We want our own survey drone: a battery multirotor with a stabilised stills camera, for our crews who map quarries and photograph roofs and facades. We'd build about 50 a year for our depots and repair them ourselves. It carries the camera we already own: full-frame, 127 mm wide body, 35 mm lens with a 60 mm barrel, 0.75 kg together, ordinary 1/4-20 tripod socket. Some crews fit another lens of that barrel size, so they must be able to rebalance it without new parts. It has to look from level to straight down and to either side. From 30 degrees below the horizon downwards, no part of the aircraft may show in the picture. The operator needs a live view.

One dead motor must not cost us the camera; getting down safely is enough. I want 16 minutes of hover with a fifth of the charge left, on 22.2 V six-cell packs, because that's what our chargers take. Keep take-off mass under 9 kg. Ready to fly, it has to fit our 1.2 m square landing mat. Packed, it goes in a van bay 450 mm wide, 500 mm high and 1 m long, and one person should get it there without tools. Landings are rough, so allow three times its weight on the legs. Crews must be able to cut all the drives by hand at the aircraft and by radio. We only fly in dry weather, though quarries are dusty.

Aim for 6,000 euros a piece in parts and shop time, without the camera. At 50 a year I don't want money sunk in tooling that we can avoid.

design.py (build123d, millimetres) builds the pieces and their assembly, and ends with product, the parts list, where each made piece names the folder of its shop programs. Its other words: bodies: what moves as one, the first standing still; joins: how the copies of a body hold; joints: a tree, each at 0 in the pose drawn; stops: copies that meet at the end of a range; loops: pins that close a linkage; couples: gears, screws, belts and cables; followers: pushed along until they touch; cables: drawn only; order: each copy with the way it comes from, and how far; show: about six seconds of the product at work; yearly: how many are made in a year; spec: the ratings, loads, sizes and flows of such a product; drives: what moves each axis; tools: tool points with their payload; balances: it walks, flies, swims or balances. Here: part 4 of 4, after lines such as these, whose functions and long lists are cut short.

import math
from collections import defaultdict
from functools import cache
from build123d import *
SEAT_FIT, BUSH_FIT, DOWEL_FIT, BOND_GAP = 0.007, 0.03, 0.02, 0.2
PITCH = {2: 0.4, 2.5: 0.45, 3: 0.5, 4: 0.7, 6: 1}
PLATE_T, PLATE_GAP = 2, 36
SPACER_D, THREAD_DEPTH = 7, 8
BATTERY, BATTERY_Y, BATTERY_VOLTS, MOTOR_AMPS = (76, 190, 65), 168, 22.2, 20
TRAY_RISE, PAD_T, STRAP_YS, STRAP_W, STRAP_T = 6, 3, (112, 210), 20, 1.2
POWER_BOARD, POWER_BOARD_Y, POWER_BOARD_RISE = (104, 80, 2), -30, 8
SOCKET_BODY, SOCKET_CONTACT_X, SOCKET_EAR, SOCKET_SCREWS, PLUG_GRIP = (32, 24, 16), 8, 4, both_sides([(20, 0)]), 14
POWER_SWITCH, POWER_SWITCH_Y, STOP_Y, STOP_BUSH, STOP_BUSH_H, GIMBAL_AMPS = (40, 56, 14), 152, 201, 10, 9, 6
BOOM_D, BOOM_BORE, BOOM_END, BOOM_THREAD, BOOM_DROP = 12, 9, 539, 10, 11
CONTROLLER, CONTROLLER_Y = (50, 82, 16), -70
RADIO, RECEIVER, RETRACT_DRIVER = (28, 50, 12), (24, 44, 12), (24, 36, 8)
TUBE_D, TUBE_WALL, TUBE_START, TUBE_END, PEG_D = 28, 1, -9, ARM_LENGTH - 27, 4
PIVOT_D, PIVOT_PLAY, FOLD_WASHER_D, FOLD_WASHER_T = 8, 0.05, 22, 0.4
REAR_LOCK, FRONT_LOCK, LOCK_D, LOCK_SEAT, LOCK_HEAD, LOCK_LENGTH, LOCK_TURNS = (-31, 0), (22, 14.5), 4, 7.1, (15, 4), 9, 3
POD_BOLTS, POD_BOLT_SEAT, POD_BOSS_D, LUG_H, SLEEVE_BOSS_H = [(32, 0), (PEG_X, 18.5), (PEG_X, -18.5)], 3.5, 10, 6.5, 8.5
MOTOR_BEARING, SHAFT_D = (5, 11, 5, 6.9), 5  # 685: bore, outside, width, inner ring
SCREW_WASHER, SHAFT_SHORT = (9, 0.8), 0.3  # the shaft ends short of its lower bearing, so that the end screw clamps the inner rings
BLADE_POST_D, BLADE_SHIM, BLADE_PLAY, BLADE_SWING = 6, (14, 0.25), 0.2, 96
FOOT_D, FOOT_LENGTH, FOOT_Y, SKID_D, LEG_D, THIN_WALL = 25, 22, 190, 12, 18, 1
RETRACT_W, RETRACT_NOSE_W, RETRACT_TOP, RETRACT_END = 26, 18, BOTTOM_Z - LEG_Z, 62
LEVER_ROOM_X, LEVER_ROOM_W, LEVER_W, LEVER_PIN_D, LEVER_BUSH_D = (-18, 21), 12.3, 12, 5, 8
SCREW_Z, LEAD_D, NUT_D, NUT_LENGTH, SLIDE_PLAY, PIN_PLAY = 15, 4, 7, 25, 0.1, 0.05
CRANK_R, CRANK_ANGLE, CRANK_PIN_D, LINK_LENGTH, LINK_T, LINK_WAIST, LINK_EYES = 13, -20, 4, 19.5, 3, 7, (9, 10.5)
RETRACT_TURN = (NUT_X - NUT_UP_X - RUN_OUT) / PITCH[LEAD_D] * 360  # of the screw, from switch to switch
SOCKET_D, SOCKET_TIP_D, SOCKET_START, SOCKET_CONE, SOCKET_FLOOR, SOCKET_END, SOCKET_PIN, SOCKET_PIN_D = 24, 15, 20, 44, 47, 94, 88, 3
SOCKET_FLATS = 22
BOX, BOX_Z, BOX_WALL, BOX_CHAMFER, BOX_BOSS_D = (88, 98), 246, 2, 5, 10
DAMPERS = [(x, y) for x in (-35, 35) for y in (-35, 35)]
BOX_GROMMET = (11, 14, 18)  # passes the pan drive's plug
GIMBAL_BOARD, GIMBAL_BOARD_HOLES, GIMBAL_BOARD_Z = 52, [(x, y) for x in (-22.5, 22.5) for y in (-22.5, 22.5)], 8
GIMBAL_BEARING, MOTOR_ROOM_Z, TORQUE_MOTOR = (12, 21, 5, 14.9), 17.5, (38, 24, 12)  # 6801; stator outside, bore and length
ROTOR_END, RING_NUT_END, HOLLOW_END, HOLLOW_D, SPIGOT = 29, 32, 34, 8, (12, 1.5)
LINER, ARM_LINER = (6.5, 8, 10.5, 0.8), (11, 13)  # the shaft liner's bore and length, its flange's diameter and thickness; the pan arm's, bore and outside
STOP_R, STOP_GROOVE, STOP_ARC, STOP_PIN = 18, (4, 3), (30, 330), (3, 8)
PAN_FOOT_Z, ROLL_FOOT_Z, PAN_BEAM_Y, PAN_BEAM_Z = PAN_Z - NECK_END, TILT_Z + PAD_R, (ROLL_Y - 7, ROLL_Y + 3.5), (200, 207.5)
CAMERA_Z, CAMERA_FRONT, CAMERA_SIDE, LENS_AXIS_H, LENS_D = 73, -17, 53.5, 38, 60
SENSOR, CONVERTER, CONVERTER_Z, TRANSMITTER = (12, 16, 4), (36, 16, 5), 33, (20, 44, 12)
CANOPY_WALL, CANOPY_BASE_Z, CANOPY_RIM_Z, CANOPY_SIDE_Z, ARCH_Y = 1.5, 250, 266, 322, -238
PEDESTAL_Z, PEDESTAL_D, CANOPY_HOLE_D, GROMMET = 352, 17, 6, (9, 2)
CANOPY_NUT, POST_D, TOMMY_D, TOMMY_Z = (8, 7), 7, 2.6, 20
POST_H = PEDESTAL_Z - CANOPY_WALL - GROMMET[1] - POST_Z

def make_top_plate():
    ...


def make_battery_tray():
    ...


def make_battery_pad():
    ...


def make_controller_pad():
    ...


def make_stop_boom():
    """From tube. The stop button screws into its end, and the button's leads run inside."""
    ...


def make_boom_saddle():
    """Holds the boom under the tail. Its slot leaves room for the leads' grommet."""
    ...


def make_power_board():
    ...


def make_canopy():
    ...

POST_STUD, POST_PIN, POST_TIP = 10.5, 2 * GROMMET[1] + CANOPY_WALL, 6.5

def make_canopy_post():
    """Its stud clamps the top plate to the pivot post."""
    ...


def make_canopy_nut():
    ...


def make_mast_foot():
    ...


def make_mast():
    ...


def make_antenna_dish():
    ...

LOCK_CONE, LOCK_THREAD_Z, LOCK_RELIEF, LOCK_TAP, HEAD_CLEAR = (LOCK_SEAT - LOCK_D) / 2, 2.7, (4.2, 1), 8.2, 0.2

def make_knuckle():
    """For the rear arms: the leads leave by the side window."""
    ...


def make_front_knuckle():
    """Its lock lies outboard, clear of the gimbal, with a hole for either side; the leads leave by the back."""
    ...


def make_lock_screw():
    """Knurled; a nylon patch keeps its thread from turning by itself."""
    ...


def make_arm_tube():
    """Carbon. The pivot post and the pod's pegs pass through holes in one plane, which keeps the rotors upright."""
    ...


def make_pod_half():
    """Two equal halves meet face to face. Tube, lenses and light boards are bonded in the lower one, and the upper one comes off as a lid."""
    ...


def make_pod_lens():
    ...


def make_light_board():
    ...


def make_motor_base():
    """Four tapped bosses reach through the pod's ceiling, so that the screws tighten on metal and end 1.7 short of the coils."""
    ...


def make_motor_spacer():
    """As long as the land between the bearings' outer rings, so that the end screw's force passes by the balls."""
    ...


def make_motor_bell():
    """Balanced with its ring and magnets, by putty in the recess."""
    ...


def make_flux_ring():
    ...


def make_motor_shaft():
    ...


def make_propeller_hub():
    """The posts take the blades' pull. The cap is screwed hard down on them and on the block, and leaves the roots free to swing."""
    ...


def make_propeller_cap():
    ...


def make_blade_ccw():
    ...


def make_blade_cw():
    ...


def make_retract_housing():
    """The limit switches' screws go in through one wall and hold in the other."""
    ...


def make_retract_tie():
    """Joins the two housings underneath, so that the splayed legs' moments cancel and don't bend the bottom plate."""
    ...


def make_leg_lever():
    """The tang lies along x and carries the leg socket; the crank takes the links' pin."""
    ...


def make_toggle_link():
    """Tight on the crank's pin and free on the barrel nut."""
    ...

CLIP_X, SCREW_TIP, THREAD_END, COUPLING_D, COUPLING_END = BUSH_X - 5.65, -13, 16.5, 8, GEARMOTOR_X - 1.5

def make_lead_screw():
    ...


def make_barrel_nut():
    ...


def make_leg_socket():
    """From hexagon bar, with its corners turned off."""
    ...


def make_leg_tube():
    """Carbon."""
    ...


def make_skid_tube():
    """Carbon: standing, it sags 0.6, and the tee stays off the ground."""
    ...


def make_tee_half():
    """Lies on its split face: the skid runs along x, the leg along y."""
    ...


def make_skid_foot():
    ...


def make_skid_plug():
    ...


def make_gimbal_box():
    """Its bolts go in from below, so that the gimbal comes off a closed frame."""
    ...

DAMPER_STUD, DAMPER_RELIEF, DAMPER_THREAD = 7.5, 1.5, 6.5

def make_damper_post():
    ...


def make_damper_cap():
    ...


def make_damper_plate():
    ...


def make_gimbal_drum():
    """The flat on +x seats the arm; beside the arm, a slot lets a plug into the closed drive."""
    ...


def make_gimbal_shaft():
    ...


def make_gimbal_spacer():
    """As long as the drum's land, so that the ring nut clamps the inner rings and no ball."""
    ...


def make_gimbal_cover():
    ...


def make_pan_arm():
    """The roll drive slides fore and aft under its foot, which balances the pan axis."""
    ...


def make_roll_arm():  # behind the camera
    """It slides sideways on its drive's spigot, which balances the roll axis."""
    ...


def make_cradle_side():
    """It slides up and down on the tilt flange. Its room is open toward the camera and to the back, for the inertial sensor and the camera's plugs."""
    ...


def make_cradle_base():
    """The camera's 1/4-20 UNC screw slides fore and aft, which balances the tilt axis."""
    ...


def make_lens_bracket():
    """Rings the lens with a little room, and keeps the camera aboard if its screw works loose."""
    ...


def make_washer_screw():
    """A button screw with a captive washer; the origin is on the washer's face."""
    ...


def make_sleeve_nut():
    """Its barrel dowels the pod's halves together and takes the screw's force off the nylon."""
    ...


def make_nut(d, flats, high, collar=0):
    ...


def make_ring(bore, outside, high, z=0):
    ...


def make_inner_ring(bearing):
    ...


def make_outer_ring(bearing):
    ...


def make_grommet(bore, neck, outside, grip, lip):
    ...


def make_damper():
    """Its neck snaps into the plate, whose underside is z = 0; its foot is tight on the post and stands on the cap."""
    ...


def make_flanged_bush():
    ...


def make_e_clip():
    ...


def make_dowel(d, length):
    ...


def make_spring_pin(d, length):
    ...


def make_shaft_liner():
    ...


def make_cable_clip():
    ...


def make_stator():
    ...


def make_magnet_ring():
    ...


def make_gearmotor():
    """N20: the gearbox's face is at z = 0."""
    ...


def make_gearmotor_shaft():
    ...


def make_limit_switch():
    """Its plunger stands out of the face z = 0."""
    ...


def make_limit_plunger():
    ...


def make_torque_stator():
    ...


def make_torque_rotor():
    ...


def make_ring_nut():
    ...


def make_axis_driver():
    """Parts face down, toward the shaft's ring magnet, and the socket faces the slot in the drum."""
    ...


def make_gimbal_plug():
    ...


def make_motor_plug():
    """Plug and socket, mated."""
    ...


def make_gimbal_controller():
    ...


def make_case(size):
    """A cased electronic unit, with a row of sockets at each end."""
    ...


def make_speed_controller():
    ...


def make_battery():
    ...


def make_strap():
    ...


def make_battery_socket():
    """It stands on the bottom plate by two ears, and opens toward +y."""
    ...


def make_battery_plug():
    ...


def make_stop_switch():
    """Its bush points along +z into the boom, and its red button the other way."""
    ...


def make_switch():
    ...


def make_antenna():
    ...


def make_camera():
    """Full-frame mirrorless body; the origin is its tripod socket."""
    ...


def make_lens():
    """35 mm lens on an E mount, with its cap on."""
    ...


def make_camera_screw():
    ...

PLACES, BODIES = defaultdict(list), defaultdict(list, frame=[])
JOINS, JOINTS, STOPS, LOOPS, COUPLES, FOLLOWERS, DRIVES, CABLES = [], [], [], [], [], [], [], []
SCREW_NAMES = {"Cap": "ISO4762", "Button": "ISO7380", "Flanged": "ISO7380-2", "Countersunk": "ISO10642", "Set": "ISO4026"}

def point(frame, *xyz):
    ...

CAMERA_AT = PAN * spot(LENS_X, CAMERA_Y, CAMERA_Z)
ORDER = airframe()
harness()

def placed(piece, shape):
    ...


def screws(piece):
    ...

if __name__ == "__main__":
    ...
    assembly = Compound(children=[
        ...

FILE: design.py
        *placed("Thin nut M6", make_nut(6, 10, 3)),  # Thin nut M6
        *placed("Retract housing", make_retract_housing()),  # Retract housing
        *placed("Flanged bush", make_flanged_bush()),  # Flanged bush
        *placed("Leg lever", make_leg_lever()),  # Leg lever
        *placed("Lever bush", make_ring(LEVER_PIN_D + 0.03, LEVER_BUSH_D + BUSH_FIT, LEVER_W, -LEVER_W / 2)),  # Lever bush
        *placed("Toggle link", make_toggle_link()),  # Toggle link
        *placed("Crank pin", make_dowel(CRANK_PIN_D, LEVER_W)),  # Crank pin
        *placed("Lever pin", make_dowel(LEVER_PIN_D, RETRACT_W)),  # Lever pin
        *placed("Barrel nut", make_barrel_nut()),  # Barrel nut
        *placed("Lead screw", make_lead_screw()),  # Lead screw
        *placed("E-clip", make_e_clip()),  # E-clip
        *placed("Limit switch", make_limit_switch()),  # Limit switch
        *placed("Limit plunger", make_limit_plunger()),  # Limit plunger
        *placed("Retract motor", make_gearmotor()),  # Retract motor
        *placed("Retract motor shaft", make_gearmotor_shaft()),  # Retract motor shaft
        *placed("Leg socket", make_leg_socket()),  # Leg socket
        *placed("Leg tube", make_leg_tube()),  # Leg tube
        *placed("Spring pin", make_spring_pin(SOCKET_PIN_D, SOCKET_FLATS)),  # Spring pin
        *placed("Skid tube", make_skid_tube()),  # Skid tube
        *placed("Skid foot", make_skid_foot()),  # Skid foot
        *placed("Skid plug", make_skid_plug()),  # Skid plug
        *placed("Tee half", make_tee_half()),  # Tee half
        *placed("Lock nut M3", make_nut(3, 5.5, 2.4, 1.6)),  # Lock nut M3
        *placed("Retract tie", make_retract_tie()),  # Retract tie
        *placed("Gimbal drum", make_gimbal_drum()),  # Gimbal drum
        *placed("Gimbal bearing outer", make_outer_ring(GIMBAL_BEARING)),  # Gimbal bearing outer
        *placed("Gimbal bearing inner", make_inner_ring(GIMBAL_BEARING)),  # Gimbal bearing inner
        *placed("Torque stator", make_torque_stator()),  # Torque stator
        *placed("Gimbal shaft", make_gimbal_shaft()),  # Gimbal shaft
        *placed("Gimbal spacer", make_gimbal_spacer()),  # Gimbal spacer
        *placed("Stop pin", make_spring_pin(*STOP_PIN)),  # Stop pin
        *placed("Shaft liner", make_shaft_liner()),  # Shaft liner
        *placed("Torque rotor", make_torque_rotor()),  # Torque rotor
        *placed("Ring nut", make_ring_nut()),  # Ring nut
        *placed("Encoder magnet", make_ring(10, 18, HOLLOW_END - RING_NUT_END, RING_NUT_END)),  # Encoder magnet
        *placed("Gimbal cover", make_gimbal_cover()),  # Gimbal cover
        *placed("Axis driver", make_axis_driver()),  # Axis driver
        *placed("Gimbal plug", make_gimbal_plug()),  # Gimbal plug
        *placed("Damper plate", make_damper_plate()),  # Damper plate
        *placed("Damper", make_damper()),  # Damper
        *placed("Roll arm", make_roll_arm()),  # Roll arm
        *placed("Cable sleeve", make_ring(*ARM_LINER, PAN_BEAM_Y[1] - PAN_BEAM_Y[0])),  # Cable sleeve
        *placed("Cradle side", make_cradle_side()),  # Cradle side
        *placed("Inertial sensor", make_case(SENSOR)),  # Inertial sensor
        *placed("Pan arm", make_pan_arm()),  # Pan arm
        *placed("Gimbal box", make_gimbal_box()),  # Gimbal box
        *placed("Box grommet", make_grommet(*BOX_GROMMET, BOX_WALL, 1.5)),  # Box grommet
        *placed("Gimbal controller", make_gimbal_controller()),  # Gimbal controller
        *placed("Video transmitter", make_case(TRANSMITTER)),  # Video transmitter
        *placed("Damper post", make_damper_post()),  # Damper post
        *placed("Damper cap", make_damper_cap()),  # Damper cap
        *placed("Cradle base", make_cradle_base()),  # Cradle base
        *placed("Camera", make_camera()),  # Camera
        *placed("Lens", make_lens()),  # Lens
        *placed("Video converter", make_case(CONVERTER)),  # Video converter
        *placed("Camera screw", make_camera_screw()),  # Camera screw
        *placed("Lens bracket", make_lens_bracket()),  # Lens bracket
        *placed("Speed controller", make_speed_controller()),  # Speed controller
        *placed("Cable clip", make_cable_clip()),  # Cable clip
        *placed("Power board", make_power_board()),  # Power board
        *placed("Power switch", make_case(POWER_SWITCH)),  # Power switch
        *placed("Stop switch", make_stop_switch()),  # Stop switch
        *placed("Stop boom", make_stop_boom()),  # Stop boom
        *placed("Boom saddle", make_boom_saddle()),  # Boom saddle
        *placed("Fold washer", make_ring(PIVOT_D + 0.2, FOLD_WASHER_D, FOLD_WASHER_T)),  # Fold washer
        *placed("Motor bell", make_motor_bell()),  # Motor bell
        *placed("Motor shaft", make_motor_shaft()),  # Motor shaft
        *placed("Flux ring", make_flux_ring()),  # Flux ring
        *placed("Magnet ring", make_magnet_ring()),  # Magnet ring
        *placed("Motor base", make_motor_base()),  # Motor base
        *placed("Motor bearing outer", make_outer_ring(MOTOR_BEARING)),  # Motor bearing outer

        *placed("Motor bearing inner", make_inner_ring(MOTOR_BEARING)),  # Motor bearing inner
        *placed("Motor stator", make_stator()),  # Motor stator
        *placed("Motor spacer", make_motor_spacer()),  # Motor spacer
        *placed("Washer M2.5", make_ring(2.7, 6, 0.5)),  # Washer M2.5
        *placed("Pod half", make_pod_half()),  # Pod half
        *placed("Washer screw M3x6", make_washer_screw()),  # Washer screw M3x6
        *placed("Sleeve nut", make_sleeve_nut()),  # Sleeve nut
        *placed("Motor plug", make_motor_plug()),  # Motor plug
        *placed("Propeller hub", make_propeller_hub()),  # Propeller hub
        *placed("Blade shim", make_ring(BLADE_POST_D + 0.2, *BLADE_SHIM)),  # Blade shim
        *placed("Blade CCW", make_blade_ccw()),  # Blade CCW
        *placed("Propeller cap", make_propeller_cap()),  # Propeller cap
        *placed("Blade CW", make_blade_cw()),  # Blade CW
        *placed("Light board", make_light_board()),  # Light board
        *placed("Pod lens", make_pod_lens()),  # Pod lens
        *placed("Arm tube", make_arm_tube()),  # Arm tube
        *placed("Knuckle", make_knuckle()),  # Knuckle
        *placed("Front knuckle", make_front_knuckle()),  # Front knuckle
        *placed("Lock screw", make_lock_screw()),  # Lock screw
        *placed("Top plate", make_top_plate()),  # Top plate
        *placed("Battery socket", make_battery_socket()),  # Battery socket
        *placed("Arming switch", make_switch()),  # Arming switch
        *placed("Panel nut", make_nut(7, 10, 1.8)),  # Panel nut
        *placed("Mast foot", make_mast_foot()),  # Mast foot
        *placed("Canopy post", make_canopy_post()),  # Canopy post
        *placed("Tray sleeve", make_ring(3.2, 7, TRAY_RISE)),  # Tray sleeve
        *placed("Battery tray", make_battery_tray()),  # Battery tray
        *placed("Battery pad", make_battery_pad()),  # Battery pad
        *placed("Controller pad", make_controller_pad()),  # Controller pad
        *placed("Flight controller", make_case(CONTROLLER)),  # Flight controller
        *placed("Telemetry radio", make_case(RADIO)),  # Telemetry radio
        *placed("Control receiver", make_case(RECEIVER)),  # Control receiver
        *placed("Retract driver", make_case(RETRACT_DRIVER)),  # Retract driver
        *placed("Mast", make_mast()),  # Mast
        *placed("Antenna dish", make_antenna_dish()),  # Antenna dish
        *placed("Antenna", make_antenna()),  # Antenna
        *placed("Battery", make_battery()),  # Battery
        *placed("Battery strap", make_strap()),  # Battery strap
        *placed("Battery plug", make_battery_plug()),  # Battery plug
        *placed("Canopy", make_canopy()),  # Canopy
        *placed("Canopy grommet", make_grommet(3, CANOPY_HOLE_D, GROMMET[0], CANOPY_WALL, GROMMET[1])),  # Canopy grommet
        *placed("Canopy nut", make_canopy_nut()),  # Canopy nut
        *screws("Button screw M2.5x5"),  # Button screw M2.5x5
        *screws("Button screw M3x14"),  # Button screw M3x14
        *screws("Button screw M3x5"),  # Button screw M3x5
        *screws("Button screw M3x6"),  # Button screw M3x6
        *screws("Button screw M3x8"),  # Button screw M3x8
        *screws("Button screw M4x10"),  # Button screw M4x10
        *screws("Button screw M4x8"),  # Button screw M4x8
        *screws("Cap screw M2x10"),  # Cap screw M2x10
        *screws("Cap screw M2x4"),  # Cap screw M2x4
        *screws("Cap screw M3x10"),  # Cap screw M3x10
        *screws("Cap screw M3x14"),  # Cap screw M3x14
        *screws("Cap screw M3x20"),  # Cap screw M3x20
        *screws("Cap screw M3x30"),  # Cap screw M3x30
        *screws("Cap screw M3x40"),  # Cap screw M3x40
        *screws("Cap screw M3x6"),  # Cap screw M3x6
        *screws("Cap screw M3x8"),  # Cap screw M3x8
        *screws("Countersunk screw M2x6"),  # Countersunk screw M2x6
        *screws("Countersunk screw M3x12"),  # Countersunk screw M3x12
        *screws("Countersunk screw M3x16"),  # Countersunk screw M3x16
        *screws("Countersunk screw M3x8"),  # Countersunk screw M3x8
        *screws("Flanged screw M3x6"),  # Flanged screw M3x6
        *screws("Set screw M3x3"),  # Set screw M3x3
    ])


def made(name, material, finish, *threads, **more):
    return {name: {"folder": name.lower().replace(" ", "_"), "material": material, "finish": finish, **({"threads": list(threads)} if threads else {}), **more}}


def bought(name, sold_as, material, finish, grams, *threads, **more):
    return {name: {"bought": sold_as, "material": material, "finish": finish, "grams": grams, **({"threads": list(threads)} if threads else {}), **more}}


def thread(male, d, start, end, pitch=None):
    """A thread between two heights on the piece's axis, or between two points."""
    start, end = ([0, 0, v] if isinstance(v, (int, float)) else v for v in (start, end))
    return {"male": male, "d": d, "pitch": pitch or PITCH[d], "from": start, "to": end}


ALUMINIUM, HARD_ALUMINIUM, CARBON, STAINLESS, SOFT_STEEL = "aluminium 6061-T6", "aluminium 7075-T6", "phenolic laminate", "stainless steel 303", "free-cutting steel 11SMnPb30"
BLACK, RED, BRIGHT, WEAVE, NYLON = "#17181b anodised aluminium", "#a5121f anodised aluminium", "aluminium", "#2a2c30 plastic", "#1c1d20 plastic"
ROTOR_MOTOR = "frameless outrunner motor 43 x 10, wound stator and magnet ring, 18N24P, 340 rpm/V, 22.2 V 450 W"
TORQUE_KIT = "frameless torque motor 38 x 12, stator and rotor, 24 V, 0.06 N m per root watt, 0.22 N m"
CAMERA_KIT = "full-frame mirrorless camera with a 35 mm f/2.8 lens and its cap"
CARBON_TUBE = "roll-wrapped 3K carbon tube {} x {}, cut to length and cross-drilled".format
LIMIT = "sub-miniature limit switch 30 V 0.1 A with a sprung pin plunger"
N20 = "N20 gear motor 12 V, 100:1, 300 rpm"
SHOW_SPIN = {joint["name"]: 720 for joint in JOINTS if joint["name"].endswith("rotor")}
LOCK_TOP, LOCK_FOOT = LOCK_TAP - PLATE_GAP / 2, LOCK_RELIEF[1] - PLATE_GAP / 2

product = {
    "name": "Coaxial eight-rotor survey drone",
    "yearly": 50,
    "pieces": {
        **made("Bottom plate", CARBON, WEAVE), **made("Top plate", CARBON, WEAVE), **made("Battery tray", CARBON, WEAVE), **made("Damper plate", CARBON, WEAVE),
        **made("Battery pad", "foam", "black foam"), **made("Controller pad", "foam", "black foam"),
        **made("Frame spacer", ALUMINIUM, BLACK), **made("Side rail", ALUMINIUM, BLACK), **made("Nose rail", ALUMINIUM, BLACK), **made("Retract tie", ALUMINIUM, BLACK), **made("Red washer", ALUMINIUM, RED),
        **made("Boom saddle", ALUMINIUM, BLACK), **made("Stop boom", ALUMINIUM, BLACK, thread(False, STOP_BUSH, 0, BOOM_THREAD, 0.75)),
        **made("Knuckle", ALUMINIUM, BLACK, thread(False, LOCK_D, [*REAR_LOCK, LOCK_FOOT], [*REAR_LOCK, LOCK_TOP])),
        **made("Front knuckle", ALUMINIUM, BLACK, *(thread(False, LOCK_D, [FRONT_LOCK[0], y, LOCK_FOOT], [FRONT_LOCK[0], y, LOCK_TOP]) for y in (FRONT_LOCK[1], -FRONT_LOCK[1]))),
        **made("Pivot post", STAINLESS, "stainless steel", thread(False, 4, PLATE_GAP, PLATE_GAP - THREAD_DEPTH), thread(False, 4, 0, THREAD_DEPTH)),
        **made("Lock screw", STAINLESS, "stainless steel", thread(True, LOCK_D, LOCK_LENGTH, LOCK_THREAD_Z)),
        **made("Canopy", "ABS", "#cdd1d8 paint"),
        **made("Canopy post", HARD_ALUMINIUM, BRIGHT, thread(True, 4, -POST_STUD, -2), thread(True, 3, POST_H + POST_PIN + POST_TIP, POST_H + POST_PIN - 1)),
        **made("Canopy nut", ALUMINIUM, RED, thread(False, 3, 0, CANOPY_NUT[1])),
        **made("Mast foot", ALUMINIUM, BRIGHT), **made("Mast", HARD_ALUMINIUM, BRIGHT), **made("Antenna dish", ALUMINIUM, BRIGHT),
        **made("Pod half", "PA12", NYLON), **made("Pod lens", "resin", "clear"), **made("Tee half", "PA12", NYLON),
        **made("Light board", "FR4", "white plastic"), **made("Power board", "FR4", "green plastic"),
        **made("Motor base", ALUMINIUM, BRIGHT), **made("Motor bell", ALUMINIUM, BRIGHT), **made("Flux ring", SOFT_STEEL, "blackened steel"),
        **made("Motor shaft", STAINLESS, "stainless steel"), **made("Motor spacer", STAINLESS, "stainless steel"), **made("Propeller hub", ALUMINIUM, BLACK), **made("Propeller cap", ALUMINIUM, BLACK),
        **made("Blade CW", "PA6-GF30", "#38393d plastic"), **made("Blade CCW", "PA6-GF30", "#38393d plastic"),
        **made("Retract housing", ALUMINIUM, RED), **made("Leg lever", HARD_ALUMINIUM, RED), **made("Toggle link", HARD_ALUMINIUM, RED), **made("Leg socket", ALUMINIUM, RED),
        **made("Lead screw", STAINLESS, "stainless steel", thread(True, LEAD_D, SCREW_TIP, THREAD_END)),
        **made("Barrel nut", "brass C360", "brass", thread(False, LEAD_D, [-NUT_D / 2, 0, 0], [NUT_D / 2, 0, 0])),
        **made("Skid foot", "rubber EPDM", "#c8372d rubber"), **made("Skid plug", "ABS", NYLON),
        **made("Gimbal box", ALUMINIUM, BLACK, *(thread(False, 4, [x, y, 0], [x, y, GIMBAL_BOARD_Z]) for x, y in DAMPERS)),
        **made("Damper post", ALUMINIUM, BLACK, thread(True, 4, DAMPER_STUD, DAMPER_RELIEF)), **made("Damper cap", ALUMINIUM, BLACK),
        **made("Gimbal drum", ALUMINIUM, BLACK), **made("Gimbal shaft", ALUMINIUM, BLACK, thread(True, 12, RING_NUT_END, ROTOR_END, 0.75)), **made("Gimbal cover", ALUMINIUM, BLACK),
        **made("Gimbal spacer", STAINLESS, "stainless steel"),
        **made("Pan arm", ALUMINIUM, BLACK), **made("Roll arm", ALUMINIUM, BLACK), **made("Cradle side", ALUMINIUM, BLACK), **made("Cradle base", ALUMINIUM, BLACK), **made("Lens bracket", ALUMINIUM, BLACK),

        # The canopy nuts are held by their squeezed grommets, and the camera screw is tightened by coin. Every other thread without a lock nut
        **{name: {"bought": f"{SCREW_NAMES[name.split()[0]]} {name.split()[2]}", "finish": "blackened steel"} for name in PLACES if " screw M" in name and name.split()[0] in SCREW_NAMES},
        **bought("Flanged screw M3x6", "flanged button head screw ISO 7380-2 M3 x 6", "steel", "blackened steel", 0.6, thread(True, 3, 0, -6)),
        **bought("Washer screw M3x6", "button head screw M3 x 6 with a captive 9 mm washer", "steel", "blackened steel", 0.8, thread(True, 3, 0, SCREW_WASHER[1] - 6)),
        **bought("Sleeve nut", "sleeve nut M3, barrel 4 x 7, with a hexagon socket", "steel", "blackened steel", 0.8, thread(False, 3, -2 * POD_BOLT_SEAT, -0.2)),
        **bought("Arm tube", CARBON_TUBE(TUBE_D, TUBE_WALL), "carbon fibre", WEAVE, 29), **bought("Leg tube", CARBON_TUBE(LEG_D, THIN_WALL), "carbon fibre", WEAVE, 17),
        **bought("Skid tube", CARBON_TUBE(SKID_D, THIN_WALL), "carbon fibre", WEAVE, 21.5),
        **bought("Broaching nut", "knurled broaching nut M3 for laminate, 4.2 hole", "steel", "zinc steel", 0.3, thread(False, 3, -1.5, 1.5)),
        "Lock nut M3": {"bought": "ISO10511 M3", "finish": "blackened steel"}, "Thin nut M6": {"bought": "ISO4035 M6"}, "Washer M2.5": {"bought": "ISO7089 M2.5"},
        "E-clip": {"bought": "DIN6799 3.2"}, "Lever pin": {"bought": "ISO2338 5x26"}, "Crank pin": {"bought": "ISO2338 4x12"},
        "Motor bearing outer": {"bought": "BEARING 685"}, "Motor bearing inner": {"bought": "BEARING 685"},
        "Gimbal bearing outer": {"bought": "BEARING 6801"}, "Gimbal bearing inner": {"bought": "BEARING 6801"},
        **bought("Arming switch", "push-button switch 12 V 0.5 A, M7 x 0.75 bush", "ABS", NYLON, 3, thread(True, 7, 7, 0, 0.75)),
        **bought("Panel nut", "panel nut M7 x 0.75", "brass", "nickel", 0.7, thread(False, 7, 0, 1.8, 0.75)),
        **bought("Stop switch", "latching stop button 24 V 0.5 A, red, M10 x 0.75 bush", "ABS", "#c8372d plastic", 5, thread(True, STOP_BUSH, STOP_BUSH_H, 0, 0.75)),
        **bought("Limit switch", LIMIT, "PBT", NYLON, 0.5), **bought("Limit plunger", LIMIT, "acetal", "white plastic", 0.05),
        **bought("Board standoff", "brass hexagon standoff M3 x 8", "brass", "brass", 1, thread(False, 3, 0, POWER_BOARD_RISE)),
        **bought("Spring pin", "slotted spring pin ISO 8752 3 x 22", "stainless steel", "stainless steel", 0.8),
        **bought("Stop pin", "slotted spring pin ISO 8752 3 x 8", "stainless steel", "stainless steel", 0.3),
        **bought("Lead grommet", "rubber grommet 6 x 10 x 14", "rubber", "black rubber", 0.5), **bought("Whip grommet", "rubber grommet 2.2 x 5 x 8", "rubber", "black rubber", 0.2),
        **bought("Box grommet", "rubber grommet 11 x 14 x 18", "rubber", "black rubber", 0.7), **bought("Blade shim", "PTFE shim washer 6.2 x 14 x 0.25", "PTFE", "white plastic", 0.07),
        **bought("Shaft liner", "nylon flanged sleeve 6.5 x 7.9, 8 long", "PA6", NYLON, 0.2),
        **bought("Cable clip", "self-adhesive nylon cable clip", "PA6", NYLON, 0.2),
        **bought("Cable sleeve", "nylon sleeve 11 x 13, 10.5 long", "PA6", NYLON, 0.4),
        **bought("Tray sleeve", "aluminium spacer 3.2 x 7 x 6", "aluminium", BLACK, 0.5),
        **bought("Fold washer", "nylon shim washer 8.2 x 22 x 0.4", "PA6", "white plastic", 0.2),
        **bought("Flanged bush", "sintered bronze flanged bush 4 x 6 x 6", "sintered bronze", "bronze", 1),
        **bought("Lever bush", "sintered bronze bush 5 x 8 x 12", "sintered bronze", "bronze", 2.5),
        **bought("Damper", "hollow silicone bulb damper, 40 Shore A, 6 N/mm, for a 10 hole and a 5 pin", "silicone", "#c8372d rubber", 1.2),
        **bought("Canopy grommet", "rubber grommet 3 x 6 x 9", "rubber", "black rubber", 0.3),
        **bought("Ring nut", "slotted ring nut M12 x 0.75", "steel", "steel", 3, thread(False, 12, ROTOR_END, RING_NUT_END, 0.75)),
        **bought("Motor stator", ROTOR_MOTOR, "copper", "copper", 76),
        **bought("Magnet ring", ROTOR_MOTOR, "steel", "nickel", 16),
        **bought("Torque stator", TORQUE_KIT, "copper", "copper", 42), **bought("Torque rotor", TORQUE_KIT, "steel", "nickel", 18),
        **bought("Encoder magnet", "diametric ring magnet 10 x 18 x 2", "steel", "nickel", 2.6),
        **bought("Axis driver", "round gimbal motor driver 12 to 26 V 5 A with magnetic encoder, 5 V outlet, video through-line and insulated back", "FR4", "green plastic", 4),
        **bought("Gimbal plug", "keyed six-pole plug 8 A", "PA6", NYLON, 0.8), **bought("Motor plug", "keyed three-pole plug and socket 30 A", "PA6", "yellow plastic", 2.6),
        **bought("Retract motor", N20, "steel", "steel", 9), **bought("Retract motor shaft", N20, "steel", "steel", 1),
        **bought("Speed controller", "brushless speed controller 6S 40 A with heat sink and current limit", "aluminium", BLACK, 24),
        **bought("Flight controller", "flight controller 5 V 2.5 W with inertial sensors and barometer", "ABS", NYLON, 40),
        **bought("Gimbal controller", "three-axis gimbal controller 12 to 26 V 8 A with video through-line", "FR4", "green plastic", 16),
        **bought("Inertial sensor", "inertial sensor and shutter interface 5 V with video through-line", "ABS", NYLON, 3),
        **bought("Video converter", "HDMI to composite video converter 5 V with flat micro-HDMI and shutter plugs", "ABS", NYLON, 6),
        **bought("Telemetry radio", "920 MHz telemetry radio 5 V", "ABS", NYLON, 22), **bought("Control receiver", "2.4 GHz control receiver 5 V", "ABS", NYLON, 12),
        **bought("Retract driver", "twin retract driver 12 V 2 A with limit inputs, brake and stall cut-off", "ABS", NYLON, 8),
        **bought("Video transmitter", "5.8 GHz video transmitter 12 V 2 W", "aluminium", "#5b5650 paint", 18),
        **bought("Antenna", "satellite receiver and compass 5 V", "ABS", "#33363b plastic", 22),
        **bought("Aerial", "920 MHz rod aerial, M6 bulkhead", "ABS", NYLON, 7, thread(True, 6, 7, 0)),
        **bought("Video aerial", "5.8 GHz rod aerial, M6 bulkhead", "ABS", NYLON, 7, thread(True, 6, 7, 0)),
        **bought("Power switch", "solid-state power switch 30 V 200 A with soft start, Hall current sensor, stop loop and kill input", "aluminium", BLACK, 45),
        **bought("Battery", "lithium polymer battery 6S 22.2 V 16 Ah with cell protection, 150 A fuse and thermistor", "PVC", "#23324d plastic", 1950),
        **bought("Battery strap", "hook-and-loop strap 20 x 400", "fabric", "black fabric", 6, flexible=True),
        **bought("Battery socket", "two-pole socket, 10 mm contacts, 180 A and 300 A peak, with brass M3 inserts", "PA6", NYLON, 26, *(thread(False, 3, [x, y, 0], [x, y, SOCKET_EAR]) for x, y in SOCKET_SCREWS)),
        **bought("Battery plug", "two-pole plug, 10 mm contacts, 180 A and 300 A peak", "PA6", NYLON, 22),
        **bought("Camera", CAMERA_KIT, "magnesium", "#1b1c1f plastic", 625, thread(False, 6.35, 0, 6.5, 1.27)),
        **bought("Lens", CAMERA_KIT, "aluminium", "#26282c plastic", 125),
        **bought("Camera screw", "camera screw 1/4-20 UNC", "stainless steel", "stainless steel", 4, thread(True, 6.35, 0, -8, 1.27)),
    },
    "bodies": dict(BODIES), "joins": JOINS, "joints": JOINTS, "stops": STOPS, "loops": LOOPS, "couples": COUPLES, "followers": FOLLOWERS, "drives": DRIVES,
    "tools": [{"on": "Cradle base-1", "at": point(CAMERA_AT, 0, 0, LENS_AXIS_H), "payload_kg": 0.75}],
    "balances": True,
    # 22.2 V, 47 A in hover and 169 A for seconds: battery with a 150 A fuse, 8 AWG leads, 180 A plug (the isolator), power switch, power board, then a pair of
    #   14 AWG leads to each of eight 40 A speed controllers, limited to 20 A; each feeds one motor by three 18 AWG PTFE cores through the knuckle, the tube
    #   and a plug at the pod, and reads its back-EMF. At the pieces' 7.9 kg a rotor hovers at 4000 rpm and 0.25 N m; at its 0.55 N m peak it turns 5950 rpm,
    #   and less a fifth for the coaxial pairs the eight lift 2.2 times the weight. With one motor out, the rest land it on their peak rating.
    # 22.2 V, 6 A, by a 7 A fuse and a 10 A plug from the power board: the gimbal controller, whose 22 AWG supply and bus run through the hollow shafts to the three
    #   axis drivers with their encoders. It bears all three axes at their peak. The tilt driver's 5 V feeds the inertial sensor, the shutter and the video converter.
    # 12 V, 3 A, fused, from the power board: eight light boards, the retract driver with both gear motors and four limit switches, and the video transmitter.
    #   The camera's HDMI video is made composite in the converter, and goes by coax through the gimbal to the transmitter and on to the right rod aerial.
    # 5 V, 3 A, fused, from the power board: flight controller, and through it satellite receiver, telemetry radio (left rod aerial) and control receiver (wire aerial).
    # The flight controller reads the board's voltage divider and the power switch's current sensor, and has a signal lead to each speed controller, the retract driver
    #   and the gimbal controller. The arming switch lets it start the motors. The stop button, or the receiver's kill channel, opens the power switch and cuts every drive.
    "cables": CABLES,
    "order": ORDER,
    "show": [{"move": SHOW_SPIN, "seconds": 1, "steady": True},
             {"move": {**{name: 3 * turn for name, turn in SHOW_SPIN.items()}, "right screw": RETRACT_TURN, "left screw": RETRACT_TURN}, "seconds": 1.5, "steady": True},
             {"light": True, "seconds": 0.2},
             {"move": {**{name: 4 * turn for name, turn in SHOW_SPIN.items()}, "tilt": 100, "pan": -80}, "seconds": 1, "steady": True},
             {"move": {**{name: 5 * turn for name, turn in SHOW_SPIN.items()}, "tilt": 20, "pan": 80, "roll": 35}, "seconds": 1.2, "steady": True},
             {"move": {**{name: 7 * turn for name, turn in SHOW_SPIN.items()}, "tilt": 0, "pan": 0, "roll": 0, "right screw": 0, "left screw": 0}, "seconds": 1.5, "steady": True}],
    "spec": {"grams": 6900, "volts": BATTERY_VOLTS, "watts": 1030, "run_hours": 0.27},
}
